We want a slim robot vacuum with a charging dock, for people in flats who own a pet and don't want a phone app. It's sold online under our name at about $150 and built for us under contract, 200,000 a year. That leaves $55 ex works with dock and adapter. The builder is an appliance moulder with a hand assembly line. Their toolroom can take on only a few moulds with side slides, and line staff have screwdrivers but no time for adjusting anything.

It has to get under furniture with 85 mm of clearance, be no more than 350 mm across without its soft brushes, and weigh 2.5 kg at most. Floors are hard or low-pile rug, with door sills up to 10 mm, and it mustn't drive off a staircase. In a room corner it should sweep to within 25 mm of the point. We need about 1,000 Pa of suction, 23 W at full power, and two hours in a gentle mode. The bin should hold at least 0.35 litres, or 0.15 kg of dust.

Stay on 14.8 V like our other cordless products. It must charge overnight, within 8 hours, from our stock adapter: 19 V, 0.6 A, with a 5.5 × 2.1 mm barrel plug. People must be able to plug that into the dock or straight into the robot. The dock may take 200 × 160 mm of floor and 100 mm of height, plug aside, and the robot has to find it alone. We don't run repair shops, so owners empty the bin and clear hair without tools, and change the battery with nothing but a screwdriver.

The designer's answer:

**What the floor and the furniture ask**

Height governs everything: 85 mm clear. At 2.2 kg the robot weighs 21.6 N. I estimate 9 N on each drive wheel and the rest on a caster. The worst drive case is a 10 mm sill. With a tyre radius of 34.7 mm the sill's edge lies √(34.7² − 24.7²) = 24 mm ahead of the axle, so each wheel needs 9 N × 24 mm = 0.22 N·m.

A round body can turn on the spot without catching, so I take 310 mm across.

**Fitting it all under the sofa**

| Choice | Alternative | Why the alternative loses |
|---|---|---|
| Infrared pairs and a touch bumper | Scanning turret, some 20 mm tall | 76 + 20 = 96 mm, and it costs more |
| Flat 9.5 mm fan motor above the battery | 38 mm can motor on end | Adds 28 mm: 104 mm |
| Wheel arm swinging about its motor's axis | Sliding carriage, motor in line with the axle | A 31 mm motor inboard of the tyre reaches to 63 mm from the middle; the roller housing runs out to 90 |
| Roller motor beside the roller, with a belt | Motor in line | Cuts the 137.5 mm core to about 100 |
| Bin that slides out backwards | Bin under a hinged top lid | One more large show moulding and a hinge |

The tallest stack is in the middle. The battery pocket ends at 35 mm, the fan motor starts at 35.3, the volute and duct reach 66.6 (the port's flange 68.2), and the shell's ceiling is at 70. The shell and top disc bring it to 76.

**Wheels that climb and drop**

Each arm is 50 mm long and swings 25°, so the wheel drops 50 × sin 25° = 21 mm when the nose rides up. Motor and gears share one case, so they stay in mesh at every angle.

- Reduction: 44/12 × 46/12 × 50/12 = 58.6. At 85 rpm the robot does 0.3 m/s.
- Torque: 3.5 W at 5,600 rpm is 6.0 mN·m. Times 58.6, with 10% lost per stage, that is 0.26 N·m, against 0.15 in normal running and 0.22 on the sill. The current limit sits at 0.35.
- Bearings: the wheel overhangs its inner bush, which carries about 12 N on 5 × 7 mm, or 0.35 MPa. Sintered bronze, good for about 14 MPa at so slow a turn, takes that easily.
- Spring: 0.8 mm wire, 0.29 N/mm, stretched 29 mm, gives 8.4 N. On a 28.5 mm horn that presses the tyre down with 8.4 × 28.5/50 = 4.8 N, and about 3 N at full drop. Driving at 0.15 N·m adds 0.15/0.05 = 3 N. Together that is less than the 9 N load, so on flat floor the arm should rest on its upper stop and fix the ride height. But the 9 N is an estimate: the wheel load has to be measured, and if it falls short the spring must be weaker.

The caster's fork has sloping skids ahead of its roller. A 9 mm radius roller can't climb a 10 mm step by itself.

**Moving the dirt**

The roller motor gives 7 W at 7,500 rpm, or 8.9 mN·m. The belt (40/16) and gears (27/13) multiply that by 5.2; with 15% lost, 39 mN·m reaches the roller against 35 needed. The roller throws dirt backwards through a 70 × 12 mm mouth into the bin.

The side brushes stand 87 mm ahead and 92 mm out, almost on the diagonal, and reach 76 mm. With the body against both walls, their tips come within 18 mm of the corner.

The 54 mm impeller at 14,000 rpm has a tip speed of 40 m/s. With a pressure coefficient of 0.55, 0.55 × 1.2 × 40² ≈ 1,050 Pa. It sits behind the filters, so it handles clean air.

**Seeing and touching**

Seven infrared pairs look out over the front half. They matter, because 2.2 kg at 0.3 m/s carries 0.1 J and the bumper's springs absorb only about 6 mJ in 3.5 mm. The robot must slow before it touches. The bumper switches trip after about 1.3 mm.

Three sensors look down. The front one leads the caster's contact by 30 mm, which is 0.1 s of travel.

**Power and coming home**

Four 18650 cells give 14.8 V × 2.6 Ah = 38.5 Wh. That is 1.7 h at 23 W; two hours needs an average below 19 W, so the gentle mode slows the fan and roller. Charging at 0.5 A takes 5.2 h plus the tail, and 16.8 V × 0.5 A = 8.4 W fits the adapter's 11.4 W.

The dock's left and right beams meet on its centre line. Charging pads 18 mm square, under the nose, meet contacts 5 mm wide, so about 5 mm of sideways error is harmless. Only the nose stands over the ramp, with the caster in a pocket; the drive wheels stay on the floor, which keeps the dock short.

**Pieces and how they are made**

At 200,000 a year moulds pay back quickly, so functions are moulded in: saddles, hinge lugs, snap hooks, wire forks. Only six mouldings need slides: bumper, caster fork, roller housing, bin body, bin lid and dock hood. Everything else opens straight. The builder has yet to say whether its toolroom can take on six.

| Pieces | Material | Process |
|---|---|---|
| Chassis, shell, bumper, wheel and roller housings, gear cases, hatch, dock base and ramp | ABS | Injection moulded, drafted |
| Caster fork and ring, bin catch; caster roller, impeller, gearbox cover | Acetal; PA6 | Injection moulded |
| Board cover | PP | Injection moulded |
| Windows, bin body and fascia, dock hood | PC | Injection moulded; the dark windows and hood pass infrared |
| Gears, apart from the bought brass motor pinions | Acetal against PA6 | Injection moulded, gated clear of the teeth |
| Side brush hubs | PP | Moulded over nylon tufts |
| Roller core | ABS | Extruded, sawn, drilled |
| Axles, caster stem | Steel C10C | Cold headed, nickelled |
| Charging pads; dock contacts | Brass; phosphor bronze | Stamped, nickelled |
| Tyres; buffer strip | NR; NBR | Pressed and cured |
| Seals, mesh, sponge, scraper | Foam, fabric, NBR | Die-cut |
| Springs | Spring steel, stainless 304 | Coiled |

Motors, side brush gearmotors, the battery pack, bushes, pins, switches, sensor modules and the pleated filter are bought.

**Leads**

One main board in the front half has keyed sockets round its edges. Leads run over the battery and along the sides in moulded forks, and a fence keeps them off each tyre. The wheel lead joins its arm about 20 mm from the pivot, so full drop moves it less than 10 mm.

**Building it and looking after it**

Wheel modules, roller drive and blower are built aside. The front cover, sensors, caster and brush motors go onto the chassis, then the roller drive, wheel arms, blower and main board. The top shell is screwed from below, the bumper slides on and its arc closes it. Battery, roller, guard and brushes follow from underneath. Nothing is adjusted. Screwdrivers don't do it all, though: duct and bin are welded ultrasonically, encoder boards soldered, bushes and pins pressed in. Who does that must be agreed with the builder.

The owner pulls out the bin and the caster, unclips the roller guard and pulls off the side brushes by hand. Two screws free the battery hatch. A wheel module is a workshop job: its spring is reached only with the bumper and shell off.

**Check against the brief**

| Target | Verdict |
|---|---|
| Under 85 mm | Met: 76.1 mm, about 78 at the rear once the tyres are stretched on |
| 350 mm across | Met: 311 mm over the buffer strip |
| 2.5 kg | Met on an estimate of 2.2 kg |
| 10 mm sill | Likely missed square on where the sill's edge is rounded, and to be tested on a sharp one. Torque suffices, but taken square on, the edge asks for friction near 1, more than rubber reliably finds on a smooth, dusty sill; the side brush hubs and the roller guard hang at about 5 mm, so they rely on the skids and tyres to lift them. So the tyres' lugs run straight across, where two staggered rows would leave no gap for the edge to catch in. The edge meets the tyre at arccos(24.7/34.7) = 45°, so a square corner sinks nearly 3 mm into a gap 6 mm wide and 3 mm deep. The lug above it then stands on the sill's flat top and pushes straight down, which asks for little friction. Whether the lugs are the right size has to be found by trial, and they may run louder. For rounded edges, steering that takes the sill one wheel at a time while the other pushes has to be worked out before release; a wheel large enough to do without it wouldn't fit under 85 mm |
| Stairs | To be tested. Nothing looks down behind, so it may reverse only over floor it has just crossed |
| 25 mm from a corner | Met: 18 mm |
| 1,000 Pa; 23 W; two hours | To be tested |
| 0.35 litres, 0.15 kg | Met as gross volume: about 0.41 litres below and around the filter basket. Only 0.31 of that lies below the basket, so how full it gets before the suction drops is to be tested |
| 14.8 V, stock adapter at dock and robot | Met |
| Charged in 8 h | About 6 h calculated; to be tested |
| Dock 200 × 160 × 100 mm | Met: about 177 × 139 × 89 |
| Finds the dock | To be tested |
| No phone app | Met: a button on top starts it. How that one button also picks the gentle mode is still to be settled |
| Care without tools; battery by screwdriver | Met for bin, roller, side brushes and battery. Missed for the caster's roller and the drive wheels. The caster as a whole pulls out by hand, which frees its stem of hair: a split acetal ring on the stem springs shut in the chassis's bore, where a fixed clip would hold it until the body is opened. I estimate the ring's grip at 10 N, against 0.12 N of caster; it has to be tested. The caster's roller is pinned in the fork, so hair round its pin must still be picked out. It must snap into the fork and pull out by hand, which takes sprung cheeks; their shape and grip have to be worked out. The drive wheels don't come out without opening the body, so hair there must be picked out in place. They have no cheap cure, and the 7.5 mm between gear case and wheel rim keeps fingers from their hubs: is picking hair out there with tweezers acceptable to you? |
| $55 | Not costed; it needs prices for every piece and for the assembly. Brushed motors for wheels, roller and side brushes, no turret, few slides and one main board serve it |

Two more points stay open. The roller housing doesn't float: its bristles reach 1.2 mm past the floor with tyres as moulded, and only about 0.4 mm once they are stretched on. Pickup from hard floor and low-pile rug has to be tested; if it's poor, tyres moulded 0.7 mm thinner win the reach back. The gear cases keep dust out by a lip alone; if a run in dust and hair gets past it, they need a seal.

The model that follows still has the caster's roller pinned in its fork. I won't release it until that is redrawn, the climb over rounded sills, the choice of the gentle mode and the cost are worked out, the tests above are passed and you have answered on the drive wheels.

design.py (build123d, millimetres) builds the pieces and their assembly, and ends with product, the parts list, where each made piece names the folder of its shop programs. Its other words: bodies: what moves as one, the first standing still; joins: how the copies of a body hold; joints: a tree, each at 0 in the pose drawn; stops: copies that meet at the end of a range; couples: gears, screws, belts and cables; followers: pushed along until they touch; rolls: how it runs on the floor; springs: their two ends; cables: drawn only; order: each copy with the way it comes from, and how far; show: about six seconds of the product at work; along: threaded on before the wire is fixed; beside: lies by the product; bends: pressed aside as the other moves; limbs: a latch, tab or flap that bends as part of its piece; yearly: how many are made in a year; spec: the ratings, loads, sizes and flows of such a product; drives: what moves each axis; tools: tool points with their payload. Part 1 of 4:

FILE: design.py
"""Slim robot vacuum cleaner with its charging dock. The robot faces -x; its left side is -y."""

import functools
import math

from build123d import *


# ---------------------------------------------------------------- sizes
# Mouldings
WALL = 2
THIN = 1.6
DRAFT = 1
RIB_DRAFT = 0.6
BIG_PILOT, BIG_CLEAR, BIG_BOSS = 2.3, 3.2, 5.8  # for 2.9 thread-forming screws
PILOT, CLEAR, BOSS = 1.7, 2.5, 4.8  # for 2.2 thread-forming screws

# Body. A bearing is an angle from the nose toward the right side.
SIDES = {"left": -1, "right": 1}
RIM = 155
HEIGHT = 76
BELLY = 12  # underside of the chassis
FLOOR = BELLY + WALL
SEAM = 24  # where the top shell stands on the chassis
SEAT = HEIGHT - 3  # seat of the top disc
CEILING = SEAT - 3
DISC_R = 131
SHELL_FRONT = 12  # the shell's wall begins here, behind the bumper
SHELL_STEP_R = 140  # the shell steps down under the bumper's lip
LEDGE_R, LEDGE_Z = 146, 69.5
NOSE_R, NOSE_TOP = 142, 30  # front wall of the chassis
PANEL_BEARING, PANEL_HALF, PANEL_TOP = 119, 30, 52
BIN_BEARING = 132  # the bin's fascia begins here
TAIL_R, TAIL_Z = 149.5, 68.5  # the shell's edge over the bin
SHELL_POSTS = [(-77, 63.5), (22, 139), (82, 104)]
POST_TOP, SPRUE_HOLE = 57, 8
COVER_Z = BELLY - THIN  # underside of the hatch and the wheel housings
CUP_TOP = 14.6  # screw cups of those covers
CHIN_R, CHIN_BACK = 132.8, 131.2  # the nose's bevel runs on down past the front cover's edge
GATE_PAD = (-6.8, 0)  # the chassis is fed here, under the roller's guard
FLOOR_RIBS = [(-130, -66.4, 62.4, 63.6), (-67.6, -66.4, 39, 73), (-18.1, -16.9, 39, 92), (42.4, 43.6, 88, 150), (37, 82, 127.4, 128.6), (81.4, 82.6, 94, 135)]

# Trim and button
TRIM_FRONT, TRIM_BACK, TRIM_TIP = -91.5, -87, -77.5
TRIM_DEEP = 1
BUTTON_X, BUTTON_LONG, BUTTON_WIDE = -82, 18.5, 34
BUTTON_BOARD_Z, BUTTON_SCREW_Y = 63, 25
BUTTON_TRAVEL = 0.25
BUTTON_FLANGE = CEILING - 0.3  # the button rests on its switch, so no tolerance can hold that pressed

# Bumper
BUMPER_FOOT, BUMPER_END, BUMPER_LIP_R = 23.8, 6, 144
BUMPER_TRAVEL = 3.5
BUMPER_YAW, BUMPER_PLAY = 0.6, 2  # it rocks about its nose, and its ends move sideways
PIVOT_TIP, PIVOT_BACK, PIVOT_HALF = -149.2, -146, 1.5  # the lug that it rocks on, between two cheeks of its arc
WINDOW_LOW, WINDOW_TOP, WINDOW_END = 36, 57, -11
STRIP_LOW, STRIP_TOP, STRIP_PROUD = 25.5, 32.5, 0.7
SHELF_R, SHELF_Z = 147.5, 31
ARC_FOOT = 15
ARC_SCREW_R, ARC_BEARINGS = 150.4, [-89, -52, -22, 22, 52, 89]
NOSE_LUGS = [(-147.65, 22), (-120.7, 88)]  # tips of the lugs that the bumper slides on and stops against
SIDE_LUG_X, SIDE_LUG_TIP, LUG = -28, 147.5, 2.4
PUSH_Y, PUSH_Z = 43, 42.5  # return springs and switch pegs
PUSH_ROOT, PUSH_SEAT, PUSH_TIP = -143.5, -124, -119.5
WHEEL_WIRE, LIGHT_WIRE, CATCH_WIRE = 0.8, 0.4, 0.5  # wire of the springs
CARRIER_X, CARRIER_Y, CARRIER_Z = -127, 70, 51  # screws of the sensor carrier
CARRIER_FOOT, SENSOR_R, OPTIC_TOP = 35, 142.8, 50.5
OBSTACLE_BEARINGS = [-77, -47, -35, 0, 35, 47, 77]
RECEIVER_BEARINGS = [-8.5, 8.5]
REAR_RECEIVER_BEARING, REAR_RECEIVER_Z = 109.5, 30

# Drive wheels: the arm swings about the motor's axis
TYRE_R, TYRE_WIDE, RIM_R = 34, 18, 27.5
TYRE_LUGS, TREAD_DEEP, TREAD_GAP = 16, 3, 6  # a sill's square edge catches in the gaps
TYRE_KEYS, TYRE_STRETCH = 12, 1.4  # the tyre is drawn as moulded; on its rim it is larger by about its stretch
TYRE_Y = 94  # inner face, so the track is 206
ARM_Y = 113  # inboard face of the gear case
ARM_STAGES = [(0.5, 12, 44), (0.6, 12, 46), (0.6, 12, 50)]  # module, pinion, wheel: 58.6 to 1
SHIFT = 0.3  # profile shift of the pinions; the wheels lose as much
ARM_PINS = [sum(m * (a + b) / 2 for m, a, b in ARM_STAGES[:k]) for k in (1, 2)]
ARM = sum(m * (a + b) / 2 for m, a, b in ARM_STAGES)
ARM_DROP = 25  # degrees
BARREL_R, BARREL_LONG, ARM_END_R = 14.5, 30, 18.2
STUB_D, STUB_END = 8, 16.5  # the arm's outboard journal
ARM_SPLIT, ARM_WIDE = 8, 13.8
ARM_EARS = [(12, 18), (12, -18), (ARM + 20.8, 0)]
HORN_ROOT, HORN_TIP, HORN_THICK, PEG_END = (-2, 10, 8), (-3, 28.5, 4), 2.5, 12.7
WELL_FRONT, WELL_BACK, WELL_IN, WELL_OUT, WELL_TOP = -65.5, 36, 92.8, 127.8, 55
MOTOR_WELL_IN, MOTOR_WELL_BACK = 73, -34.5
SADDLES, SADDLE_WIDE = [84, 110.1], 2.6  # the outer one also takes the arm's inward thrust
HOUSING_SCREWS = [(-56, 66), (-28, 85.5), (-73.5, 107)]
TYRE_GAP, FENCE_FRONT, FENCE_TOP = 28.6, -21, CEILING - 0.8  # the stretched tyre stands through the well's roof, inside a fence that keeps the leads off it
WIRE_FORKS = [(42.8, 97, 0, 47, 63), (8, 133.8, 90, 44, 53)]  # x, y, turn, and the foot and top of the notch that the leads lie in
ANCHOR_X, ANCHOR_TOP, SPRING_Y, SPRING_D = 30, 66.2, 122, 7  # suspension spring
HOOK_REACH = BOSS / 2 + WHEEL_WIRE / 2 - 0.1  # from a tapered peg's axis to the middle of the hook's wire
WHEEL_MOTOR_D, WHEEL_MOTOR_LONG, WHEEL_MOTOR_SCREW = 24.4, 30.8, 8.5  # size 370 can
ENCODER_Z, MOTOR_TAG = -33.6, 9
GEAR_LOW, GEAR_MID, GEAR_TOP, PIN_LOW = 2.6, 7.4, 11.4, 0.8  # the two planes of gears
BUSH_Z, END_BUSH_Z, AXLE_HEX, WEB_RECESS = -6, GEAR_MID + 0.5, 8, 1.4
AXLE_TIP = 3.96  # runs in a stock sintered bush with a bore of 4 G7

# Caster
CASTER_X, CASTER_TRAIL, CASTER_R, FORK_TOP = -106, 5, 9, 23.5
CASTER_WELL_R, CASTER_ROOF, CASTER_BOSS_TOP = 17.6, 27, 44
CASTER_LAND = 5.2  # the fork carries the nose on this small face, so that it swivels freely

# Side brushes
BRUSH_X, BRUSH_Y, BRUSH_R = -87, 92, 76
BRUSH_POSE = {-1: 199, 1: 161}  # mirror images, with no tuft under a wheel that drops
BRUSH_WELL_R, HUB_R, HUB_ARM, HUB_TOP, HUB_CATCH = 12.5, 10, 20, 19.5, 8.6
TUFT_Z, TUFT_SLOPE = 8.8, 9  # the tufts leave the hub's rim at this height and slope, so the floor bends their tips up by 2.5
BRUSH_MOTOR_TURN, BRUSH_MOTOR_OFFSET = -114, 22
BRUSH_MOTOR_EARS = [(9.5, 12.3), (9.5, -12.3), (39, 0)]

# Roller and its drive
ROLLER_X, ROLLER_Z, BRISTLE_BITE = 19, 18.5, 1.2  # its bristles reach that far past the floor
HOOD_R, HOOD_END, CAP_END, CAP_HALF = 20.5, 72.5, 88, 10
CORE_R, CORE_FROM, CORE_TO, TUFT_D, CAP_LONG = 9.75, -67.5, 70, 2.5, 9
TUFTS, TUFT_PITCH, TUFT_TWIST, TUFT_FROM = 18, 7.3, 8, -61.5  # a V in each of two rows
TUFT_ROWS, TUFT_DEEP = (-25, 155), 3.75
DOG, CORE_BORE = 8.6, 8.8  # hexagons that drive the roller
MOUTH_HALF, MOUTH_LOW, MOUTH_TOP = 35, 26, 38
HOOD_SCREWS = [(-7, 24), (44.5, 62)]
ROLLER_STAGE = (0.8, 13, 27)
BELT_PITCH, BELT_TEETH, PULLEY_SMALL, PULLEY_LARGE, BELT_SPAN = 2, 55, 16, 40, 25.87  # GT2
CLUSTER_ANGLE, BELT_ANGLE = 115, 138
GEARBOX_DEEP, BELT_LOW, BELT_WIDE = 14, 7.4, 6
ROLLER_MOTOR_LONG, ROLLER_MOTOR_SCREW = 37.8, 8  # size 385 can
GEARBOX_EARS = [(8.5, 26.5), (-29, 8.5), (-38.5, 43)]  # from the roller's axis; the first two also hold the case to the housing
GUARD_Z, GUARD_FRONT, GUARD_BACK, SCRAPER_X, SCRAPER_HALF = 5, -12, 50, 38.2, 65.5
GUARD_LEDGE, GUARD_CLIP_Y, GUARD_CLIP_WIDE, GUARD_CLIPS = 17, 50, 10, [(-6, -1), (44, 1)]  # root and the way that the barb points

# Fan and duct
FAN_X, FAN_Y, IMPELLER_R, BLADES = -22, 20, 27, 9
VOLUTE_X, VOLUTE_Y, VOLUTE_R = -24.5, 22.5, 33
VOLUTE_Z, VOLUTE_TOP, VOLUTE_EARS = 44.8, 55.4, [105, 215, 275]
OUTLET_X, OUTLET_WIDE, FAN_MOTOR_LONG, FAN_MOTOR_SCREW, FAN_SHAFT = 14, 15, 9.5, 8, 9
EYE_R, PORT_HALF, PORT_LOW, PORT_TOP = 15, 32, 57, 65

# Dust bin
BAY_X, BAY_HALF, RAIL, BIN_PULL = 50, 92, 5, 150
BIN_X, BIN_HALF, BIN_R, BIN_RIM, BIN_WALL = 52, 91.4, 142, 52, 2.5
LID_Z, LID_TOP, LID_WALL = 55, 68.2, 2.2
HINGE_X, HINGE_Y, HINGE_Z, HINGE_LUG = 48.5, 66, 55, 5
BASKET = (76, 120, -48, 48)
BASKET_Z, MESH, SPONGE, FILTER_SEAT, FILTER_FLANGE = 40, 0.5, 3, 55.1, 1.2
LID_FOAM, PORT_FOAM, MOUTH_FOAM = 2.4, 3, 3.2  # the seals are squeezed by about a third
LID_STOP = (4, 2.3)  # corner of the hinge lug that stops the lid, ahead of the pin and above it
LATCH_Y, LATCH_HALF, LATCH_ROOT, LATCH_SLIT = 47, 6, 34, 1.2  # two tongues of the fascia hook over the lid
LATCH_R, LID_LUG_R, LATCH_SWING = 149, 150.3, 4.2
CATCH_HALF, CATCH_X, CATCH_TRAVEL, CATCH_SHELF = 13, 147, 2.5, 41.6
CATCH_FOOT, CATCH_TOP, CATCH_RUNNER = CATCH_SHELF + CATCH_TRAVEL, 66.4, 1.7  # its two runners
GUIDE_FRONT, GUIDE_BACK, GUIDE_PLAY = 144, 148.2, 0.1  # they run between posts of the bin and ribs of the fascia
CATCH_LEDGE, THUMB_TOP, BARB_RAMP, BARB_BITE = 52, 64, 30, 1.6
GRIP_HALF, GRIP_LOW, GRIP_TOP = 30, 20, 35  # the fingers hook in here while the thumb presses the catch down
FLAP_X, FLAP_Z, FLAP_HALF = BIN_X + BIN_WALL + 1.6, 41, 37
FLAP_STOP, KEEPER_Z = (6.5, 1.5), FLAP_Z + 1.5  # the stop lies behind its pins and below them

# Battery, boards and contacts
PACK_X, PACK_LONG, CELL_D, PACK_ROOF = -50.5, 69, 18.6, 33  # four 18650 cells side by side
POCKET_HALF, HATCH_SCREW_Y = 37.7, 46.5
NICHE, PACK_SOCKET, PACK_PITCH = (-83, -61, -49, -30), (-74.5, -43), 3  # the pack plugs in beside its pocket, under the hatch
BOARD_FRONT, BOARD_BACK, BOARD_HALF, BOARD_Z, PCB = -131, -63, 57, 48.5, 1.6
BOARD_SCREWS, BOARD_COVER_FOOT, BOARD_COVER_TOP = [(-118, 27), (-77, 27)], 58.8, 60.8
SOCKET_HIGH, SOCKET_ROW = 6, BOARD_BACK - 3.8  # keyed sockets round the board's edges: x, y, turn and poles
POWER_ROW, POWER_MOUTH = BOARD_BACK - 7, (BOARD_BACK + 2, BOARD_Z + PCB + 2.2)  # the two 5 A sockets lie flat and open backwards
SOCKETS = {"roller": (SOCKET_ROW, -42, 90, 2), "battery": (POWER_ROW, -29.5, 270, 3), "switch": (POWER_ROW, -16.5, 270, 2), "fan": (SOCKET_ROW, -4, 90, 4),
           "jack": (SOCKET_ROW, 22, 90, 2), "button": (SOCKET_ROW, 37, 90, 4), "bumper": (-127.4, 3, 90, 12), "front cliff": (-127.4, -20, 90, 4)}
SOCKET_PEGS = [(round(POWER_ROW + 4.32, 3), SOCKETS[name][1]) for name in ("battery", "switch")]  # holes for the pegs of the Micro-Fit sockets
for hand, side in SIDES.items():
    SOCKETS |= {f"{hand} flank": (-76, side * 52.5, 0, 9), f"{hand} wheel": (-93.5, side * 52.5, 0, 5), f"{hand} brush": (-106, side * 52.5, 0, 2),
                f"{hand} nose": (-114, side * 43, 0, 3)}
PAD_X, PAD_Y, PAD, PAD_THICK, PAD_TAB, PAD_FOLD = -99, 44, 18, 0.4, 8, 2.8
NOSE_COVER_BACK, NOSE_COVER_HALF, NOSE_COVER_SCREW = -88, 66, (-96, 27)
CLIFFS = [(-131.5, 0, 90), (-12, 134.3, 0), (-12, -134.3, 0)]  # x, y and turn
PANEL_FLAT, PANEL_Z, ROCKER_Y, JACK_Y, ROCKER_TILT = 151.5, 38, -9, 10, 11  # recess of the right panel

# Lever detector switch 13 x 6 of the bumper and the wheel arms
MICRO_HX, MICRO_HY = -5.4, 5.3  # lever's hinge, from midway between the mounting holes
MICRO_REACH, MICRO_LIFT, MICRO_WIDE = 10.8, 25, 3.2  # lever's length, slope at rest and width
MICRO_L, MICRO_H, MICRO_T = 12.8, 6.5, 5.8  # case
MICRO_BELOW, MICRO_PITCH, MICRO_HOLE = 1.5, 6.5, 2  # mounting holes, above the case's foot
MICRO_TX, MICRO_TERM_W, MICRO_TERM_L, MICRO_TERM_T = [-5.08, 0, 5.08], 1.2, 3.5, 0.5  # terminals
SWITCH_OFFSET, LEVER_SWING = 4.9, 22  # where the lever is pressed, from the middle, and how far it swings
SWITCH_PRESSED = 6.6  # lever's tip above the holes at the hard stops: it is free at 10, switches at 8.8 +-0.5 and bottoms at 5.5

# Dock, from the middle of its front edge
DOCK_AT, DOCK_TURN = (309.5, 390), 4.3
DOCK_FOOT, DOCK_SOLE, DOCK_WALL = 0.8, 2.4, 1.8
DOCK_SIDE = [(80, 0, 22), (75, 58, 90), (89, 100, 40), (86, 139, 26)]  # corners of the waisted base, and their radii
RAMP_FRONT, RAMP_SLOPE, RAMP_TOP = 4.5, 0.09, 15
TOWER_CENTRE, TOWER_IN, TOWER_OUT, TOWER_FOOT = -21, 116, 156, 14  # the tower is a sector of a ring
TOWER_SIDE, TOWER_LOW, TOWER_HIGH, TOWER_DRAFT = [(68, 62), (89, 114)], 79, 90, 2
DOCK_POCKET_HALF, DOCK_POCKET_DEEP = 23.5, 68
CONTACT_Y, CONTACT_TOP, CONTACT_Z, CONTACT_SCREW_Y = 30, 15.5, 5.5, 74
CONTACT_WIDE, CONTACT_THICK, CONTACT_R, CONTACT_BEND, BEZEL_ROOF = 5, 0.5, 1.5, 60, 8.4
DOCK_POSTS, DOCK_POST_TOP = [(-52, 103), (52, 103)], 70
DOCK_FEET = [(-64, 20), (64, 20), (-70, 118), (70, 118)]
DOCK_BOARD_Y, DOCK_BOARD_Z, DOCK_BOARD_HALF, DOCK_BOARD_DEEP = 115, 30, 34, 26
DOCK_BOARD_SCREWS = [(-13, 4), (13, 4)]  # from the board's middle
BEAM_X, BEAM_Y, MASK_FRONT, MASK_BACK, MASK_HIGH = 2.6, 9.5, -16, 12.8, 10.6  # the homing diodes and their mask, from the board's middle
DOCK_LAMP = (40, 108)
DOCK_JACK_X, DOCK_JACK_Y, DOCK_JACK_Z, PLUG_LONG = 86, 100, 22.5, 38
DOCK_SOCKETS, DOCK_SOCKET_Y, DOCK_SOCKET_TOP = (28.5, -28.5, 21), 123, DOCK_BOARD_Z + PCB + SOCKET_HIGH  # supply, contacts and lamp
CORD = [(136, 105, 29), (142, 114, 48), (143, 124, 75), (145, 132, 106), (154, 138, 150), (155, 140, 188)]


# ---------------------------------------------------------------- sketches and features
def polar(r, angle, centre=(0, 0)):
    return centre[0] + r * math.cos(math.radians(angle)), centre[1] + r * math.sin(math.radians(angle))


def at_bearing(r, bearing):
    return polar(r, 180 - bearing)


def sides(points):
    """The points on the right side, and their mirror images on the left."""
    return [(x, side * y) for x, y in points for side in (-1, 1)]


def outline(*points):
    """A polygon; a third number rounds that corner."""
    if sum(a[0] * b[1] - a[1] * b[0] for a, b in zip(points, points[1:] + points[:1])) < 0:
        points = points[::-1]
    with BuildSketch() as shape:
        Polygon(*[p[:2] for p in points], align=None)
        for x, y, r in (p for p in points if len(p) > 2 and p[2]):
            fillet(shape.vertices().sort_by_distance((x, y, 0))[0], r)
    return shape.sketch


def slab(x0, x1, y0, y1, r=0):
    return outline((x0, y0, r), (x1, y0, r), (x1, y1, r), (x0, y1, r))


def discs(d, *centres):
    with BuildSketch() as shape:
        with Locations(*(centres or [(0, 0)])):
            Circle(d / 2)
    return shape.sketch


def hull(*circles):
    """A band drawn taut round circles (x, y, r), which are given anticlockwise."""
    pairs = list(zip(circles, circles[1:] + circles[:1]))
    normals = [math.degrees(math.atan2(b[1] - a[1], b[0] - a[0]) - math.acos((a[2] - b[2]) / math.dist(a[:2], b[:2]))) for a, b in pairs]
    with BuildSketch() as shape:
        with BuildLine():
            for (a, b), before, after in zip(pairs, normals[-1:] + normals, normals):
                CenterArc(a[:2], a[2], before, (after - before) % 360)
                Line(polar(a[2], after, a), polar(b[2], after, b))
        make_face()
    return shape.sketch


def drafted(sketch, start, end, angle=DRAFT, plane=Plane.XY):
    """The sketch drawn from one level of a plane to another, narrowing by the draft on its way."""
    way, solids = math.copysign(1, end - start), []
    for face in sketch.faces():
        solid = Solid.extrude(Pos(0, 0, start) * face, (0, 0, end - start))
        if angle:
            walls = [f for f in solid.faces() if abs(f.normal_at().Z) < 0.01]
            solid = solid.draft(walls, Plane((0, 0, start), z_dir=(0, 0, way)), angle)
        solids.append(plane.location * solid)
    return Part(solids)


def grow(sketch, start, end, angle=DRAFT, plane=Plane.XY, within=None):
    solid = drafted(sketch, start, end, angle, plane)
    add((solid & within if within else solid).solids())


def sink(sketch, start, end, angle=DRAFT, plane=Plane.XY):
    add(drafted(sketch, start, end, angle, plane), mode=Mode.SUBTRACT)


def pilots(d, places, mouth, floor, plane=Plane.XY):
    """Deep holes for thread-forming screws, drafted for their core pins."""
    sink(discs(d + 0.1, *places), mouth, floor, RIB_DRAFT, plane)


def lead_ins(d, places, mouth, way, size=0.3):
    """Chamfers at the mouths of bores; way is 1 if the bores go up from there."""
    for place in places:
        add(Pos(*place) * turned((0, mouth), (d / 2 + size, mouth), (d / 2 - 0.1, mouth + way * (size + 0.1)), (0, mouth + way * (size + 0.1))), mode=Mode.SUBTRACT)


def turned(*points, sweep=360, middle=180):
    """A profile of (radius, height) turned about z, evenly to both sides of the angle middle."""
    face = (Rot(0, 0, middle - sweep / 2) * (Plane.XZ * outline(*points))).face()
    return Solid.revolve(face, sweep, Axis.Z)


def across(sketch, half):
    """A side view (x, z) drawn out to both sides."""
    return drafted(sketch, -half, half, 0, Plane.XZ)


def both_sides(shape):
    return [shape, shape.mirror(Plane.XZ)]


def teeth(module, count, shift):
    """Spur gear outline with 20 degree involute flanks. A pinion has a tooth toward +x, a wheel a gap toward -x."""
    pitch, pressure = module * count / 2, math.radians(20)
    base, tip, root = pitch * math.cos(pressure), pitch + module * (1 + shift), pitch - module * (1.25 - shift)
    thick = module * (math.pi / 2 + 2 * shift * math.tan(pressure) - 0.1)  # 0.2 modules of backlash in a pair

    def half(r):
        roll = math.acos(min(base / r, 1))
        return math.degrees(thick / (2 * pitch) + math.tan(pressure) - pressure - math.tan(roll) + roll)

    radii = [root, (root + tip) / 2, tip]
    first = 0 if shift > 0 else 180 + 180 / count
    edges = []
    for k in range(count):
        middle = first + 360 * k / count
        rise = [polar(r, middle - half(r)) for r in radii]
        fall = [polar(r, middle + half(r)) for r in radii[::-1]]
        edges += [Edge.make_three_point_arc(*rise), Edge.make_line(rise[-1], fall[0]), Edge.make_three_point_arc(*fall),
                  Edge.make_line(fall[-1], polar(root, middle + 360 / count - half(root)))]
    return Sketch([Face(Wire(edges))])


def hexagon(flats):
    return outline(*[polar(flats / math.sqrt(3), 60 * k) for k in range(6)])


# ---------------------------------------------------------------- top shell
def skin():
    """The outside of the body above the seam."""
    return turned((0, SEAM), (RIM - 0.1, SEAM), (RIM - 0.9, 71.5, 9), (DISC_R + 0.9, HEIGHT - 0.4), (DISC_R + 0.85, SEAT), (0, SEAT))


def skin_room():
    return turned((0, SEAM), (RIM - 0.1 - WALL, SEAM), (RIM - 0.9 - WALL, 69.8, 7), (SHELL_STEP_R - 1, 72), (DISC_R + 4.5, 72), (DISC_R + 2.5, CEILING), (0, CEILING))


def bumper_bay(inset):
    """Plan of the step in the shell that the bumper's lip lies over."""
    with BuildSketch() as bay:
        add(slab(-RIM - 20, SHELL_FRONT + inset, -RIM - 20, RIM + 20))
        Circle(SHELL_STEP_R - inset, mode=Mode.SUBTRACT)
        fillet([v for v in bay.vertices() if v.X > 0 and abs(v.Y) < RIM], 10 + inset)
    return bay.sketch


def shell_room():
    return skin_room() - drafted(bumper_bay(WALL), HEIGHT, LEDGE_Z - 1.8)


def button_outline(grown):
    front, back, half = BUTTON_X - BUTTON_LONG / 2 - grown, BUTTON_X + BUTTON_LONG / 2 + grown, BUTTON_WIDE / 2 + grown
    return outline((front, -half - 0.5, 1 + grown), (back, -half + 0.5, 1 + grown), (back, half - 0.5, 1 + grown), (front, half + 0.5, 1 + grown))


def panel_outline(grown):
    """A side panel as seen from outside: across, and height."""
    half, top = PANEL_HALF + grown, PANEL_TOP + grown
    return outline((-half - 0.3, SEAM), (half + 0.3, SEAM), (half - 0.3, top, 2 + grown), (0.3 - half, top, 2 + grown))


def panel_notches():
    return [Rot(0, 0, side * (180 - PANEL_BEARING)) * drafted(panel_outline(0.15), RIM - 12, RIM + 2, 0, Plane.YZ) for side in (-1, 1)]


def make_top_shell(drilled=True):
    with BuildPart() as shell:
        add(skin())
        add(shell_room(), mode=Mode.SUBTRACT)
        sink(bumper_bay(0), HEIGHT, LEDGE_Z)
        sink(slab(-RIM - 20, SHELL_FRONT, -RIM - 20, RIM + 20) - discs(2 * LEDGE_R), HEIGHT, SEAM - 1)
        bin_gap = outline((0, 0), at_bearing(2 * RIM, BIN_BEARING), at_bearing(2 * RIM, -BIN_BEARING)) - discs(2 * TAIL_R)
        sink(bin_gap, HEIGHT, SEAM - 1, RIB_DRAFT)
        add(panel_notches(), mode=Mode.SUBTRACT)
        grow(slab(CATCH_X + 0.1, TAIL_R - 0.5, -10, 10), TAIL_Z + 2.7, TAIL_Z, 0)  # the bin's catch hooks behind this lip
        for y in (-60, 60):  # ribs that keep the bin down on its rails
            grow(slab(BIN_X + 4, 118, y - 0.6, y + 0.6), CEILING, LID_TOP + 0.5)
        grow(discs(BIG_BOSS + 0.4, *sides(SHELL_POSTS)), SEAT - 0.3, POST_TOP, RIB_DRAFT)
        pilots(BIG_PILOT, sides(SHELL_POSTS), POST_TOP, CEILING - 0.5)
        x, y, z = switch_places()[1]
        grow(slab(x - 3.5, x - 2, y - 4, y + 4) + slab(x - 3.5, x - 2, -y - 4, 4 - y), CEILING, z + MICRO_T / 2 + 0.3)  # keep the drop switches on their pins
        board_screws = sides([(BUTTON_X, BUTTON_SCREW_Y)])
        grow(discs(BOSS, *board_screws), CEILING, BUTTON_BOARD_Z + PCB)
        sink(discs(PILOT, *board_screws), BUTTON_BOARD_Z, CEILING, 0)
        sink(button_outline(0.25), CEILING - 1, HEIGHT, 0)
        if drilled:
            sink(discs(SPRUE_HOLE), CEILING, SEAT, 0)
    return shell.part


def trim_outline(grown):
    """The crescent across the disc, with the bezel round the button."""
    tip = math.sqrt(DISC_R ** 2 - TRIM_TIP ** 2) + 2
    front, back = TRIM_FRONT - grown, TRIM_BACK + grown
    with BuildSketch() as trim:
        with BuildLine():
            lead = ThreePointArc((TRIM_TIP - grown, -tip), (front, 0), (TRIM_TIP - grown, tip))
            trail = ThreePointArc((TRIM_TIP + 1.6 + grown, -tip), (back, 0), (TRIM_TIP + 1.6 + grown, tip))
            Line(lead @ 0, trail @ 0)
            Line(lead @ 1, trail @ 1)
        make_face()
        bezel = BUTTON_X + BUTTON_LONG / 2 + 5.5 + grown
        add(outline((back - 1, -27 - grown), (bezel, -22 - grown, 4), (bezel, 22 + grown, 4), (back - 1, 27 + grown)))
    return trim.sketch


def make_top_disc():
    with BuildPart() as disc:
        add(turned((0, SEAT), (DISC_R, SEAT), (DISC_R - 0.05, HEIGHT, 0.6), (0, HEIGHT)))
        sink(trim_outline(0.1), HEIGHT - TRIM_DEEP, HEIGHT, 0)
        sink(button_outline(0.25), SEAT, HEIGHT, 0)
    return disc.part


def make_trim():
    with BuildPart() as trim:
        with BuildSketch(Plane.XY.offset(HEIGHT - TRIM_DEEP)):
            add(trim_outline(0))
            Circle(DISC_R - 0.3, mode=Mode.INTERSECT)
            add(button_outline(0.25), mode=Mode.SUBTRACT)
            add(slab(TRIM_FRONT - 1, BUTTON_X, -BUTTON_WIDE / 2 - 0.5, BUTTON_WIDE / 2 + 0.5), mode=Mode.SUBTRACT)
        extrude(amount=TRIM_DEEP + 0.1)
    return trim.part


def make_button():
    with BuildPart() as button:
        grow(button_outline(0), BUTTON_FLANGE, HEIGHT + 0.1)
        fillet(button.edges().group_by(Axis.Z)[-1], 0.5)
        grow(button_outline(1.8), BUTTON_FLANGE - 1.2, BUTTON_FLANGE, 0)  # the flange keeps it under the shell
        sink(slab(BUTTON_X - 7.6, BUTTON_X + 7.6, -15, 15, 1), BUTTON_FLANGE - 1.2, HEIGHT - 1.5)
        grow(discs(2.8, (BUTTON_X, 0)), HEIGHT - 1.5, BUTTON_BOARD_Z + PCB + 5)  # stem on the switch
    return button.part


def panel_blank():
    """The glossy dark panel of a flank, built about +x, with its flange behind the shell's wall."""
    with BuildPart() as panel:
        grow(panel_outline(0), RIM - 12, RIM + 2, 0, Plane.YZ, within=skin() - skin_room())
        flange = skin_room() - turned((0, SEAM), (RIM - 3.5, SEAM), (RIM - 4.2, 64), (0, 64))
        grow(panel_outline(2.5) - panel_outline(-1.4), RIM - 12, RIM + 2, 0, Plane.YZ, within=flange)
    return panel.part


def make_left_panel():
    return panel_blank()


def make_right_panel():
    with BuildPart() as panel:
        add(panel_blank())
        grow(slab(-20.6, 20.6, PANEL_Z - 9.6, PANEL_Z + 9.6, 3.6), RIM, PANEL_FLAT - THIN, plane=Plane.YZ, within=skin())
        sink(slab(-19, 19, PANEL_Z - 8, PANEL_Z + 8, 2), RIM, PANEL_FLAT, plane=Plane.YZ)
        sink(slab(ROCKER_Y - 6.8, ROCKER_Y + 6.8, PANEL_Z - 4.25, PANEL_Z + 4.25), RIM, RIM - 10, 0, Plane.YZ)  # cut-out of a 15 x 10.5 rocker switch
        sink(discs(8.2, (JACK_Y, PANEL_Z)), RIM, RIM - 10, 0, Plane.YZ)  # M8 panel socket
    return panel.part


# ---------------------------------------------------------------- bumper
def bumper_r(z):
    """Radius of the bumper's face, which leans in by its draft."""
    return RIM - 0.014 * (z - BUMPER_FOOT)


def half_ring(*points):
    with BuildPart() as ring:
        add(turned(*points, sweep=172))
        for end in ring.faces().filter_by(GeomType.PLANE).filter_by(lambda f: f.normal_at().X > 0.9):
            extrude(end, amount=20)
        split(bisect_by=Plane.YZ.offset(BUMPER_END), keep=Keep.BOTTOM)
    return ring.part


def bumper_inside():
    """The bumper's inner profile from its lip down: the land behind the window, then the shelf."""
    return [(BUMPER_LIP_R, HEIGHT - 1.9), (bumper_r(73) - WALL, 73, 7), (bumper_r(60) - WALL, 60), (bumper_r(60) - 3.4, 59.6), (bumper_r(34) - 3.4, 33.7),
            (SHELF_R, 33), (SHELF_R, SHELF_Z)]


def bumper_band(low, top, deep, proud, end, corner):
    """A band in the bumper's face, bevelled for the draft, with round corners at its ends."""
    bevel = 0.16 * (deep + proud)
    ring = turned((bumper_r(low) - deep, low + bevel), (bumper_r(low) + proud, low), (bumper_r(top) + proud, top), (bumper_r(top) - deep, top - bevel), sweep=180)
    return ring & across(outline((-RIM - 5, low - 0.1), (end + 0.4, low - 0.1), (end, top + 0.1, corner), (-RIM - 5, top + 0.1)), RIM + 5)


def lip_corners():
    corner = outline((-2, 140), (-2, 143), (BUMPER_END + 0.2, 144.5, 6), (BUMPER_END + 0.2, 152), (10, 152), (10, 140))
    return both_sides(drafted(corner, 66, HEIGHT + 1, 0))


def make_bumper():
    screws = [at_bearing(ARC_SCREW_R, b) for b in ARC_BEARINGS]
    with BuildPart() as bumper:
        add(half_ring((RIM, BUMPER_FOOT), (bumper_r(74.7), 74.7, 9), (BUMPER_LIP_R, HEIGHT), *bumper_inside(), (RIM - 2.15, SHELF_Z), (RIM - WALL, BUMPER_FOOT)))
        add(lip_corners(), mode=Mode.SUBTRACT)
        add(bumper_band(WINDOW_LOW - 0.15, WINDOW_TOP + 0.15, WALL, 0.3, WINDOW_END + 0.15, 4), mode=Mode.SUBTRACT)  # rebate for the window
        add(bumper_band(STRIP_LOW - 0.1, STRIP_TOP + 0.1, 0.6, 0.5, WINDOW_END + 0.15, 1.5), mode=Mode.SUBTRACT)  # groove for the strip
        opening = bumper_band(WINDOW_LOW + 2, WINDOW_TOP - 2, 3.7, 0, WINDOW_END - 7, 2)
        for y, half in ((PUSH_Y, 5), (CARRIER_Y, 3.2)):  # mullions behind the window
            opening -= both_sides(drafted(slab(y - half, y + half, WINDOW_LOW - 5, WINDOW_TOP + 5), -RIM, -100, 0, Plane.YZ))
        add(opening, mode=Mode.SUBTRACT)
        land = turned((0, 30), (bumper_r(30) - 2.5, 30), (bumper_r(60) - 2.5, 60), (0, 60))
        pegs, bosses = [(side * PUSH_Y, PUSH_Z) for side in (-1, 1)], [(side * CARRIER_Y, CARRIER_Z) for side in (-1, 1)]
        grow(discs(6.6, *pegs), -RIM + 5, PUSH_ROOT, plane=Plane.YZ, within=land)  # spring seats
        grow(discs(3.6, *pegs), PUSH_ROOT, PUSH_TIP, RIB_DRAFT, Plane.YZ)  # the pegs guide the springs and press the switches
        grow(discs(BOSS + 0.3, *bosses), -140, CARRIER_X, plane=Plane.YZ, within=land)
        pilots(PILOT, bosses, CARRIER_X, CARRIER_X - 6.5, Plane.YZ)
        for bearing in ARC_BEARINGS:  # bosses of the arc's screws
            with Locations(Rot(0, 0, 180 - bearing)):
                grow(outline((ARC_SCREW_R - 2.8, -2.8, 2.7), (RIM - 1.2, -2.8), (RIM - 1.2, 2.8), (ARC_SCREW_R - 2.8, 2.8, 2.7)), SHELF_Z + 0.5, BUMPER_FOOT)
        pilots(PILOT, screws, BUMPER_FOOT, SHELF_Z - 0.5)
    return bumper.part


def make_window():
    with BuildPart() as window:
        add(bumper_band(WINDOW_LOW, WINDOW_TOP, WALL, 0, WINDOW_END, 4))
    return window.part


def make_buffer_strip():
    with BuildPart() as strip:
        add(bumper_band(STRIP_LOW, STRIP_TOP, 0.6, STRIP_PROUD, WINDOW_END, 1.5))
    return strip.part


def make_bumper_arc():
    under = BUMPER_FOOT - WALL
    with BuildPart() as arc:
        add(turned((SHELF_R, BUMPER_FOOT), (RIM - 0.3, BUMPER_FOOT), (RIM - 0.7, ARC_FOOT, 1), (RIM - 2.2, ARC_FOOT), (RIM - 2.35, under), (SHELF_R, under), sweep=190))
        sink(slab(BUMPER_END, 30, -RIM - 5, RIM + 5), ARC_FOOT - 1, BUMPER_FOOT + 1)
        shoe = outline((-36, NOSE_R + BUMPER_PLAY), (BUMPER_END - 0.1, NOSE_R + BUMPER_PLAY), (BUMPER_END - 0.1, 149), (-36, 146))
        add(both_sides(drafted(shoe, under, BUMPER_FOOT, 0)))  # these lie under the side lugs, and end the side play
        hook = slab(SIDE_LUG_X + LUG / 2, SIDE_LUG_X + 1.5 * LUG, NOSE_R + BUMPER_PLAY + 0.2, SIDE_LUG_TIP + 1.5)
        add(both_sides(drafted(hook, BUMPER_FOOT, BUMPER_FOOT + 3, 0)))  # the springs push these against the side lugs
        add(turned((SHELF_R + 0.2, under), (SHELF_R + 1.7, under), (SHELF_R + 1.6, under - 4), (SHELF_R + 0.3, under - 4), sweep=38))  # stiffens it under the cheeks
        cheek = slab(WALL + 0.4 - RIM, PIVOT_BACK, PIVOT_HALF + 0.2, PIVOT_HALF + 2)
        for end in (under, BUMPER_FOOT + 3):
            add(both_sides(drafted(cheek, BUMPER_FOOT, end, 0)))
        sink(slab(0.9 - RIM, WALL + 0.35 - RIM, -7.5, 7.5), BUMPER_FOOT, BUMPER_FOOT - 0.6, 0)  # clears the scar of the bumper's gate
        sink(discs(CLEAR, *[at_bearing(ARC_SCREW_R, b) for b in ARC_BEARINGS]), under, BUMPER_FOOT, 0)
    return arc.part


def make_sensor_carrier():
    """Masks the infrared pairs from each other behind the window"""
    floor, top, outer = CARRIER_FOOT + 1.5, 55, 150.9
    with BuildPart() as carrier:
        add(turned((SHELF_R, CARRIER_FOOT), (outer + 0.2, CARRIER_FOOT), (outer - 0.1, top), (outer - 1.4, top), (outer - 1.65, floor), (SHELF_R, floor), sweep=170))
        sink(slab(-22, 0, -RIM, RIM), top + 1, CARRIER_FOOT - 1)
        inside = turned((0, CARRIER_FOOT), (outer - 0.3, CARRIER_FOOT), (outer - 0.6, top), (0, top))
        for bearing in OBSTACLE_BEARINGS + RECEIVER_BEARINGS:
            with Locations(Rot(0, 0, 180 - bearing)):
                grow(slab(SENSOR_R - 1.6, outer, -6.9, 6.9), CARRIER_FOOT, top - 3, RIB_DRAFT, within=inside)
                sink(slab(SENSOR_R - 0.2, outer - 1.5, -5.4, 5.4), top + 1, floor, RIB_DRAFT)
                sink(slab(outer - 3, RIM, -4.5, 4.5), top + 1, 43)
        add(both_sides(drafted(slab(-140, CARRIER_X + THIN + 0.15, CARRIER_Y - 5, CARRIER_Y + 5), CARRIER_FOOT, top, RIB_DRAFT) & inside))
        for y, half, back, low in ((CARRIER_Y, 3.4, CARRIER_X + 0.05, floor), (CARRIER_Y, CLEAR / 2 + 0.1, -120, CARRIER_Z - 1.3), (PUSH_Y, 4, -130, PUSH_Z - 3.8)):
            add(both_sides(drafted(slab(-RIM, back, y - half, y + half), top + 1, low, RIB_DRAFT)), mode=Mode.SUBTRACT)
    return carrier.part


# ---------------------------------------------------------------- chassis
def well_outline(grown):
    """Plan of the right wheel well, with the recess for the motor's tail."""
    g = grown
    return outline((WELL_FRONT - g, MOTOR_WELL_IN - g, 1.5 + g), (MOTOR_WELL_BACK + g, MOTOR_WELL_IN - g, 1.5 + g), (MOTOR_WELL_BACK + g, WELL_IN - g),
                   (WELL_BACK + g, WELL_IN - g, 1.5 + g), (WELL_BACK + g, WELL_OUT + g, 1.5 + g), (WELL_FRONT - g, WELL_OUT + g, 2 + g))


def stub_bay(grown):
    """Plan of the slot in the right well's outer wall that the arm's journal slides up into."""
    half = STUB_D / 2 + 0.1 + grown
    return slab(-ARM - half, -ARM + half, WELL_OUT - 1 + grown, ARM_Y + STUB_END + 0.25 + grown)


def barrel_r(y):
    """Radius of an arm's drafted barrel at a distance from the robot's middle."""
    return BARREL_R - (ARM_Y - y) * math.tan(math.radians(RIB_DRAFT))


def pocket_outline(grown):
    half = PACK_LONG / 2 + 1 + grown
    return slab(PACK_X - half, PACK_X + half, -POCKET_HALF - grown, POCKET_HALF + grown, 2 + grown)


def niche_outline(grown):
    x0, x1, y0, y1 = NICHE
    return slab(x0 - grown, x1 + grown, y0 - grown, y1, 2 + grown)


def cover_screws():
    return sides(HOUSING_SCREWS + [(PACK_X, HATCH_SCREW_Y), NOSE_COVER_SCREW])


def fan_screws():
    return [polar(VOLUTE_R + 5.5, angle, (VOLUTE_X, VOLUTE_Y)) for angle in VOLUTE_EARS]


def brush_motor_place(side):
    return Pos(BRUSH_X, side * BRUSH_Y, SEAM) * Rot(0, 0, side * BRUSH_MOTOR_TURN)


def brush_motor_screws():
    return [tuple((brush_motor_place(side) * Pos(*ear)).position)[:2] for side in (-1, 1) for ear in BRUSH_MOTOR_EARS]


def tall_bosses():
    """Bosses that rise from the floor, cored from below: place and top."""
    return [(p, BOARD_Z) for p in sides(BOARD_SCREWS[:1])] + [(fan_screws()[0], VOLUTE_TOP - THIN)]


def horn_reach(height):
    """x of the horn's rear edge at a height, when the wheel has dropped."""
    root, tip = [(Rot(0, 0, -ARM_DROP) * Pos(*c[:2])).position for c in (HORN_ROOT, HORN_TIP)]
    normal = math.atan2(tip.Y - root.Y, tip.X - root.X) - math.acos((HORN_ROOT[2] - HORN_TIP[2]) / (tip - root).length)
    return -ARM + tip.X + (HORN_TIP[2] - (height - TYRE_R - tip.Y) * math.sin(normal)) / math.cos(normal)


def switch_places():
    """The bumper's and the wheels' microswitches: midway between the holes, and the lever faces -x."""
    drop_z = WELL_TOP + WALL + MICRO_T / 2
    horn_back = -ARM + (Rot(0, 0, -ARM_DROP) * Pos(*HORN_TIP[:2])).position.X + HORN_TIP[2]
    bump = (PUSH_TIP + BUMPER_TRAVEL + SWITCH_PRESSED, PUSH_Y + SWITCH_OFFSET, PUSH_Z)
    return bump, (horn_back + SWITCH_PRESSED, ARM_Y + HORN_THICK / 2 - SWITCH_OFFSET, drop_z)


@functools.cache
def chassis_envelope():
    """The chassis as seen from below, without its pockets."""
    with BuildPart() as envelope:
        add(turned((0, BELLY), (NOSE_R - 7, BELLY), (NOSE_R - 0.15, 17), (NOSE_R, SEAM), (0, SEAM)))
        tail = turned((0, BELLY), (141, BELLY), (RIM - 2.5, 18.5), (RIM - 0.3, SEAM), (0, SEAM))
        grow(slab(SHELL_FRONT, RIM + 5, -RIM - 5, RIM + 5), SEAM, BELLY, within=tail)
        add(both_sides(drafted(well_outline(WALL + 0.3) + stub_bay(WALL + 0.1), SEAM, BELLY)))
        chin = turned((CHIN_BACK, BELLY), (CHIN_BACK + 0.1, COVER_Z), (CHIN_R, COVER_Z), (NOSE_R - 7, BELLY), sweep=90)
        grow(slab(-RIM, 0, -NOSE_COVER_HALF, NOSE_COVER_HALF), BELLY, COVER_Z, 30, within=chin)
        grow(discs(6, GATE_PAD), BELLY, COVER_Z, 3)
    return envelope.part


def chassis_pockets():
    """What is hollowed out from below"""
    pockets = both_sides(drafted(well_outline(0), BELLY, WELL_TOP, RIB_DRAFT))
    slot = across(hull((-ARM, TYRE_R, STUB_D / 2 + 0.1), (-ARM, 0, STUB_D / 2 + 0.5)), RIM)
    pockets += both_sides(slot & drafted(slab(-ARM - 9, -ARM + 9, WELL_OUT - 2, ARM_Y + STUB_END + 0.5), BELLY, WELL_TOP, RIB_DRAFT))
    pockets += [drafted(pocket_outline(0) + niche_outline(0), BELLY, PACK_ROOF), drafted(discs(2 * CASTER_WELL_R, (CASTER_X, 0)), BELLY, CASTER_ROOF),
                drafted(discs(2 * BRUSH_WELL_R, *sides([(BRUSH_X, BRUSH_Y)])), BELLY, SEAM - WALL),
                drafted(discs(7, *sides(SHELL_POSTS)), BELLY, POST_TOP - WALL, RIB_DRAFT),
                drafted(discs(9, *cover_screws()), BELLY, CUP_TOP, 0) + drafted(discs(BIG_PILOT + 0.1, *cover_screws()), CUP_TOP, SEAM, RIB_DRAFT)]
    return pockets + [drafted(discs(3.8, place), BELLY, top - 10, RIB_DRAFT) for place, top in tall_bosses()]

def make_chassis():
    roof = WELL_TOP + WALL
    bump, drop = switch_places()
    with BuildPart() as chassis:
        # the tub
        add(chassis_envelope())
        nose = turned((0, SEAM), (NOSE_R, SEAM), (NOSE_R - 0.1, NOSE_TOP), (0, NOSE_TOP))
        grow(slab(-RIM, SHELL_FRONT - 1, -RIM, RIM), SEAM, NOSE_TOP, within=nose)
        add(turned((0, FLOOR), (NOSE_R - 7.6, FLOOR), (NOSE_R - 2.1, 18), (NOSE_R - 1.9, NOSE_TOP), (0, NOSE_TOP)), mode=Mode.SUBTRACT)
        tail_room = turned((0, FLOOR), (140.5, FLOOR), (RIM - 4.1, 19.9), (RIM - 2.4, SEAM), (0, SEAM))
        flanks = slab(SHELL_FRONT + WALL, RIM + 5, -RIM - 5, RIM + 5) - slab(BAY_X - WALL, RIM + 9, -BAY_HALF - WALL, BAY_HALF + WALL)
        add(drafted(flanks, SEAM, FLOOR) & tail_room, mode=Mode.SUBTRACT)
        inside = chassis_envelope() + drafted(discs(2 * RIM - 10), SEAM, HEIGHT, 0)

        # wheel wells, battery pocket, caster and brush wells, towers
        for well in both_sides(drafted(well_outline(WALL), BELLY, roof, RIB_DRAFT)):
            add((well & inside).solids())
        for bay in both_sides(drafted(stub_bay(WALL - 0.1), FLOOR, TYRE_R + STUB_D / 2 + WALL, RIB_DRAFT)):
            add((bay & inside).solids())
        grow(pocket_outline(WALL) + niche_outline(WALL), FLOOR, PACK_ROOF + WALL)
        grow(discs(2 * (CASTER_WELL_R + WALL), (CASTER_X, 0)), FLOOR, CASTER_ROOF + WALL)
        grow(discs(2 * (BRUSH_WELL_R + WALL), *sides([(BRUSH_X, BRUSH_Y)])), FLOOR, SEAM, within=inside)
        grow(discs(10.6, *sides(SHELL_POSTS)), FLOOR, POST_TOP + WALL, RIB_DRAFT, within=inside)
        grow(discs(12.4, *cover_screws()), FLOOR, CUP_TOP + 1.8)
        grow(discs(BIG_BOSS, *cover_screws()), CUP_TOP, SEAM + THIN)
        for place, top in tall_bosses():
            grow(discs(6.8, place), FLOOR, top, RIB_DRAFT)
        for x, y, turn in CLIFFS:
            grow(Pos(x, y) * Rot(0, 0, turn) * slab(-8.4, 8.4, -6.6, 6.6, 3), FLOOR, SEAM, within=inside)
        for x, y, turn, low, top in WIRE_FORKS:
            fork = drafted(slab(-6.5, 4.6, -1.1, 1.1), FLOOR, top, RIB_DRAFT) - drafted(slab(-2.4, 2.4, -2, 2), top, low)
            add(both_sides(Pos(x, y) * Rot(0, 0, turn) * fork & inside))
        for rib in FLOOR_RIBS:
            add(both_sides(drafted(slab(*rib), FLOOR, SEAM - 4, RIB_DRAFT) & chassis_envelope().moved(Pos(0, 0, 0.8))))

        # the bay of the bin, with a rail along each side
        bay_wall = outline((BAY_X - 2.3, -BAY_HALF - 2.3), (110, -BAY_HALF - 2.3), (110, BAY_HALF + 2.3), (BAY_X - 2.3, BAY_HALF + 2.3))
        grow(bay_wall, FLOOR, 64, RIB_DRAFT)
        sink(slab(BAY_X + 0.3, RIM + 9, -BAY_HALF - 0.5, BAY_HALF + 0.5), 65, FLOOR, RIB_DRAFT)
        sink(slab(BAY_X - 5, BAY_X + 5, -BAY_HALF - 0.3, BAY_HALF + 0.3), 65, 46, RIB_DRAFT)
        sink(slab(BAY_X - 5, BAY_X + 5, -MOUTH_HALF - 3.8, MOUTH_HALF + 3.8), 47, ROLLER_Z - 0.2, RIB_DRAFT)
        rail = [(BAY_X + 1, BAY_HALF - RAIL), (100, BAY_HALF - RAIL), (106, BAY_HALF - 0.1), (RIM + 9, BAY_HALF - 0.1)]
        sink(outline(*rail, *[(x, -y) for x, y in rail[::-1]]), BELLY, FLOOR, 0)

        add(chassis_pockets(), mode=Mode.SUBTRACT)

        # upper bearings, stops and openings of the wheel arms
        for y, back, low in zip(SADDLES, (MOTOR_WELL_BACK + 0.5, MOTOR_WELL_BACK - 0.5), (TYRE_R + 1, TYRE_R + 5)):
            barrel = across(discs(2 * barrel_r(y + SADDLE_WIDE) + 0.2, (-ARM, TYRE_R - 0.08)), RIM)
            add(both_sides(drafted(slab(WELL_FRONT - 0.5, back, y, y + SADDLE_WIDE), WELL_TOP, low, RIB_DRAFT) - barrel))
        add(both_sides(drafted(slab(-3.5, 3.5, ARM_Y + 0.1, WELL_OUT + 0.5), WELL_TOP, TYRE_R + ARM_END_R + 0.02, 0)))
        fence = slab(FENCE_FRONT, TYRE_GAP + THIN, WELL_IN + 0.5 - THIN, ARM_Y + THIN, 2) - slab(FENCE_FRONT - 1, TYRE_GAP + 0.1, WELL_IN + 0.5, ARM_Y + 0.1, 0.5)
        add(both_sides(drafted(fence, roof, FENCE_TOP, RIB_DRAFT)))
        openings = [slab(-TYRE_GAP, TYRE_GAP, WELL_IN + 0.6, ARM_Y, 1), slab(-ARM - 9.5, horn_reach(roof), ARM_Y - 0.5, ARM_Y + PEG_END + 0.7),
                    slab(WELL_FRONT + 4, MOTOR_WELL_BACK - 4, MOTOR_WELL_IN + 1, SADDLES[0] - 2, 3)]
        for opening in openings:
            add(both_sides(drafted(opening, WELL_TOP, roof, 0)), mode=Mode.SUBTRACT)
        grow(discs(BOSS, *sides([(ANCHOR_X, SPRING_Y)])), roof, ANCHOR_TOP)
        pilots(PILOT, sides([(ANCHOR_X, SPRING_Y)]), ANCHOR_TOP, roof - 0.5)

        # lugs for the bumper, seats for its springs, and pins for the microswitches
        lugs = [slab(x, x + 9.5, y - LUG / 2, y + LUG / 2) for x, y in NOSE_LUGS] + [slab(SIDE_LUG_X - LUG / 2, SIDE_LUG_X + LUG / 2, 136, SIDE_LUG_TIP)]
        for lug in lugs:
            add(both_sides(drafted(lug - discs(2 * NOSE_R - 2.6), SEAM, SHELF_Z - 0.2, RIB_DRAFT)))
        grow(slab(PIVOT_TIP, 1.3 - NOSE_R, -PIVOT_HALF, PIVOT_HALF), SEAM, SHELF_Z - 0.2, RIB_DRAFT)
        add(both_sides(drafted(slab(PUSH_SEAT - 0.3, PUSH_SEAT + 2, PUSH_Y - 5, PUSH_Y + 10), FLOOR, PUSH_Z + 3, RIB_DRAFT)))
        for y in (-MICRO_PITCH / 2, MICRO_PITCH / 2):
            add(both_sides(drafted(slab(PUSH_SEAT + 1, bump[0] + 2, bump[1] + y - 1.3, bump[1] + y + 1.3), FLOOR, PUSH_Z - MICRO_T / 2, RIB_DRAFT)))
            for x, middle, z in (bump, drop):
                grow(discs(2.08, *sides([(x, middle + y)])), z - MICRO_T / 2, z + MICRO_T / 2 - 0.3, 0)
        add(both_sides(drafted(slab(PUSH_SEAT - 1, PUSH_SEAT + 3, PUSH_Y - 2.25, PUSH_Y + 2.25), PUSH_Z + 4, PUSH_Z - 1.9)), mode=Mode.SUBTRACT)
        receiver_wall = Rot(0, 0, 180 - REAR_RECEIVER_BEARING) * slab(SENSOR_R - 2, SENSOR_R + 0.25, -5, 5)
        add(both_sides(drafted(receiver_wall, FLOOR + 0.5, REAR_RECEIVER_Z + 14, RIB_DRAFT)))

        # bosses and their pilot holes
        bosses = [(sides(BOARD_SCREWS[1:]), PACK_ROOF + WALL, BOARD_Z), (fan_screws()[1:], PACK_ROOF + WALL, VOLUTE_TOP - THIN)]
        for places, foot, top in bosses:
            grow(discs(BIG_BOSS + 0.3, *places), foot, top, RIB_DRAFT)
            pilots(BIG_PILOT, places, top, foot)
        for place, top in tall_bosses():
            pilots(BIG_PILOT, [place], top, top - 8.5)
        for places, top in ((brush_motor_screws(), SEAM), (sides(HOOD_SCREWS), ROLLER_Z)):
            grow(discs(BOSS + 0.4, *places), FLOOR, top)
            pilots(PILOT, places, top, FLOOR - 0.8)
        sink(discs(BIG_CLEAR, *sides(SHELL_POSTS)), POST_TOP - WALL, POST_TOP, 0)
        sink(discs(BIG_BOSS + 0.4, *sides(SHELL_POSTS)), POST_TOP, POST_TOP + WALL, 0)  # the shell's bosses nest here
        grow(discs(8.4, (CASTER_X, 0)), CASTER_ROOF + WALL, CASTER_BOSS_TOP)
        sink(discs(4.5, (CASTER_X, 0)), CASTER_ROOF, CASTER_BOSS_TOP, 0.5)  # the caster's stem bears at both ends of this bore, which closes its ring on the way up
        sink(discs(9.2, *sides([(BRUSH_X, BRUSH_Y)])), SEAM - WALL, SEAM, 0)

        for x, way in GUARD_CLIPS:  # ledges for the guard's clips
            add(both_sides(drafted(slab(x + way * 0.15, x + way * 1.95, GUARD_CLIP_Y - 6, GUARD_CLIP_Y + 6), FLOOR, GUARD_LEDGE, 0)))

        # openings in the floor
        with BuildSketch(Plane.XY.offset(BELLY)):
            add(slab(ROLLER_X - HOOD_R, ROLLER_X + HOOD_R, -HOOD_END + THIN, HOOD_END))
            add(slab(ROLLER_X - 15.5, ROLLER_X + 14.5, -HOOD_END - GEARBOX_DEEP - 2.6, 0))
            add(slab(ROLLER_X - CAP_HALF, ROLLER_X + CAP_HALF, 0, CAP_END))
            for x, way in GUARD_CLIPS:
                with Locations(*sides([(x, GUARD_CLIP_Y)])):
                    with Locations((-way, 0)):
                        Rectangle(2.3, GUARD_CLIP_WIDE + 0.6)
            with Locations(*sides([(PAD_X, PAD_Y + way * (PAD - PAD_FOLD - 0.6) / 2) for way in (-1, 1)])):  # the pads' tabs and leads
                RectangleRounded(PAD_TAB + 2, 4, 1)
            with Locations(*sides([(60, 110)])):  # exhaust
                with GridLocations(5, 0, 6, 1):
                    SlotOverall(22, 2.4, rotation=90)
        extrude(amount=WALL, mode=Mode.SUBTRACT)
        for x, y, turn in CLIFFS:
            sink(Pos(x, y) * Rot(0, 0, turn) * slab(-6.6, 6.6, -4.4, 4.4, 1), SEAM, COVER_Z, RIB_DRAFT)
        sink(Pos(*PACK_SOCKET) * slab(-6.45, 6.45, -3.4, 3.4), PACK_ROOF, PACK_ROOF + WALL, 0)
    return chassis.part


def screw_cups(places):
    """Cups that sink the screw heads of a bottom cover and locate it in the chassis."""
    grow(discs(8.7, *places), BELLY, CUP_TOP, 0)
    sink(discs(6, *places), COVER_Z, CUP_TOP - THIN, 0)
    sink(discs(BIG_CLEAR, *places), COVER_Z, CUP_TOP, 0)


def make_front_cover():
    """Lies under the nose, round the caster, and carries the charging pads"""
    with BuildPart() as cover:
        behind_chin = turned((0, BELLY), (CHIN_BACK - 0.2, BELLY), (CHIN_BACK - 0.25, COVER_Z + 0.5), (CHIN_BACK - 1.5, COVER_Z), (0, COVER_Z))
        grow(slab(-RIM, NOSE_COVER_BACK, -NOSE_COVER_HALF, NOSE_COVER_HALF, 4), BELLY, COVER_Z, 8, within=behind_chin)
        with BuildSketch(Plane.XY.offset(COVER_Z)):
            add(hull((CASTER_X, 0, CASTER_WELL_R - 0.3), (NOSE_COVER_BACK + 12, 0, 8)))
            add(slab(-RIM, CLIFFS[0][0] + 3.5, -6.5, 6.5, 1))
            with Locations(*sides([(PAD_X, PAD_Y + way * (PAD / 2 - 0.4)) for way in (-1, 1)])):
                Rectangle(PAD_TAB + 0.4, 1.2)
        extrude(amount=THIN, mode=Mode.SUBTRACT)
        screw_cups(sides([NOSE_COVER_SCREW]))
    return cover.part


def make_battery_hatch():
    half = PACK_LONG / 2 + 2.6
    with BuildPart() as hatch:
        grow(slab(PACK_X - half, PACK_X + half, -HATCH_SCREW_Y - 7, HATCH_SCREW_Y + 7, 6), BELLY, COVER_Z, 8)
        grow(pocket_outline(-0.25) - slab(PACK_X - 40, PACK_X + 40, -POCKET_HALF + 1.5, POCKET_HALF - 1.5), BELLY, FLOOR, 0)
        for x in (-22, 0, 22):  # ribs under the cells
            grow(slab(PACK_X + x - 0.6, PACK_X + x + 0.6, -POCKET_HALF + 1, POCKET_HALF - 1), BELLY, PACK_ROOF - CELL_D - 0.3, 0)
        screw_cups(sides([(PACK_X, HATCH_SCREW_Y)]))
    return hatch.part


# ---------------------------------------------------------------- side brush
def tuft_line():
    """The sloping frame of a tuft, with its origin at the hub's rim."""
    return Pos(HUB_R, 0, TUFT_Z) * Rot(0, TUFT_SLOPE, 0)


def make_brush_hub():
    low, top = TUFT_Z - 2.7, TUFT_Z + 2.6
    arm = outline((-3, -4), (HUB_ARM - HUB_R, -2.8), (HUB_ARM - HUB_R, 2.8), (-3, 4))
    with BuildPart() as hub:
        add(turned((0, low), (HUB_R - 0.2, low, 1.5), (HUB_R, TUFT_Z - 0.4), (HUB_R, TUFT_Z + 1.1), (HUB_R - 0.1, top), (5.4, top), (5.2, HUB_TOP), (0, HUB_TOP)))
        with PolarLocations(0, 3):
            for end in (2, -2):
                grow(arm, 0, end, TUFT_SLOPE + 3, Plane(tuft_line()))
        sink(slab(-2.67, 2.67, -2.67, 2.67), HUB_TOP, HUB_CATCH, RIB_DRAFT)  # clicks onto the gearmotor's 5 mm square
        sink(discs(8.4), low, HUB_CATCH)
        sink(discs(3, *[polar(7, turn) for turn in (60, 180, 300)]), low, top - THIN)
        with PolarLocations(0, 3):
            add(make_side_tuft(), mode=Mode.SUBTRACT)
    return hub.part
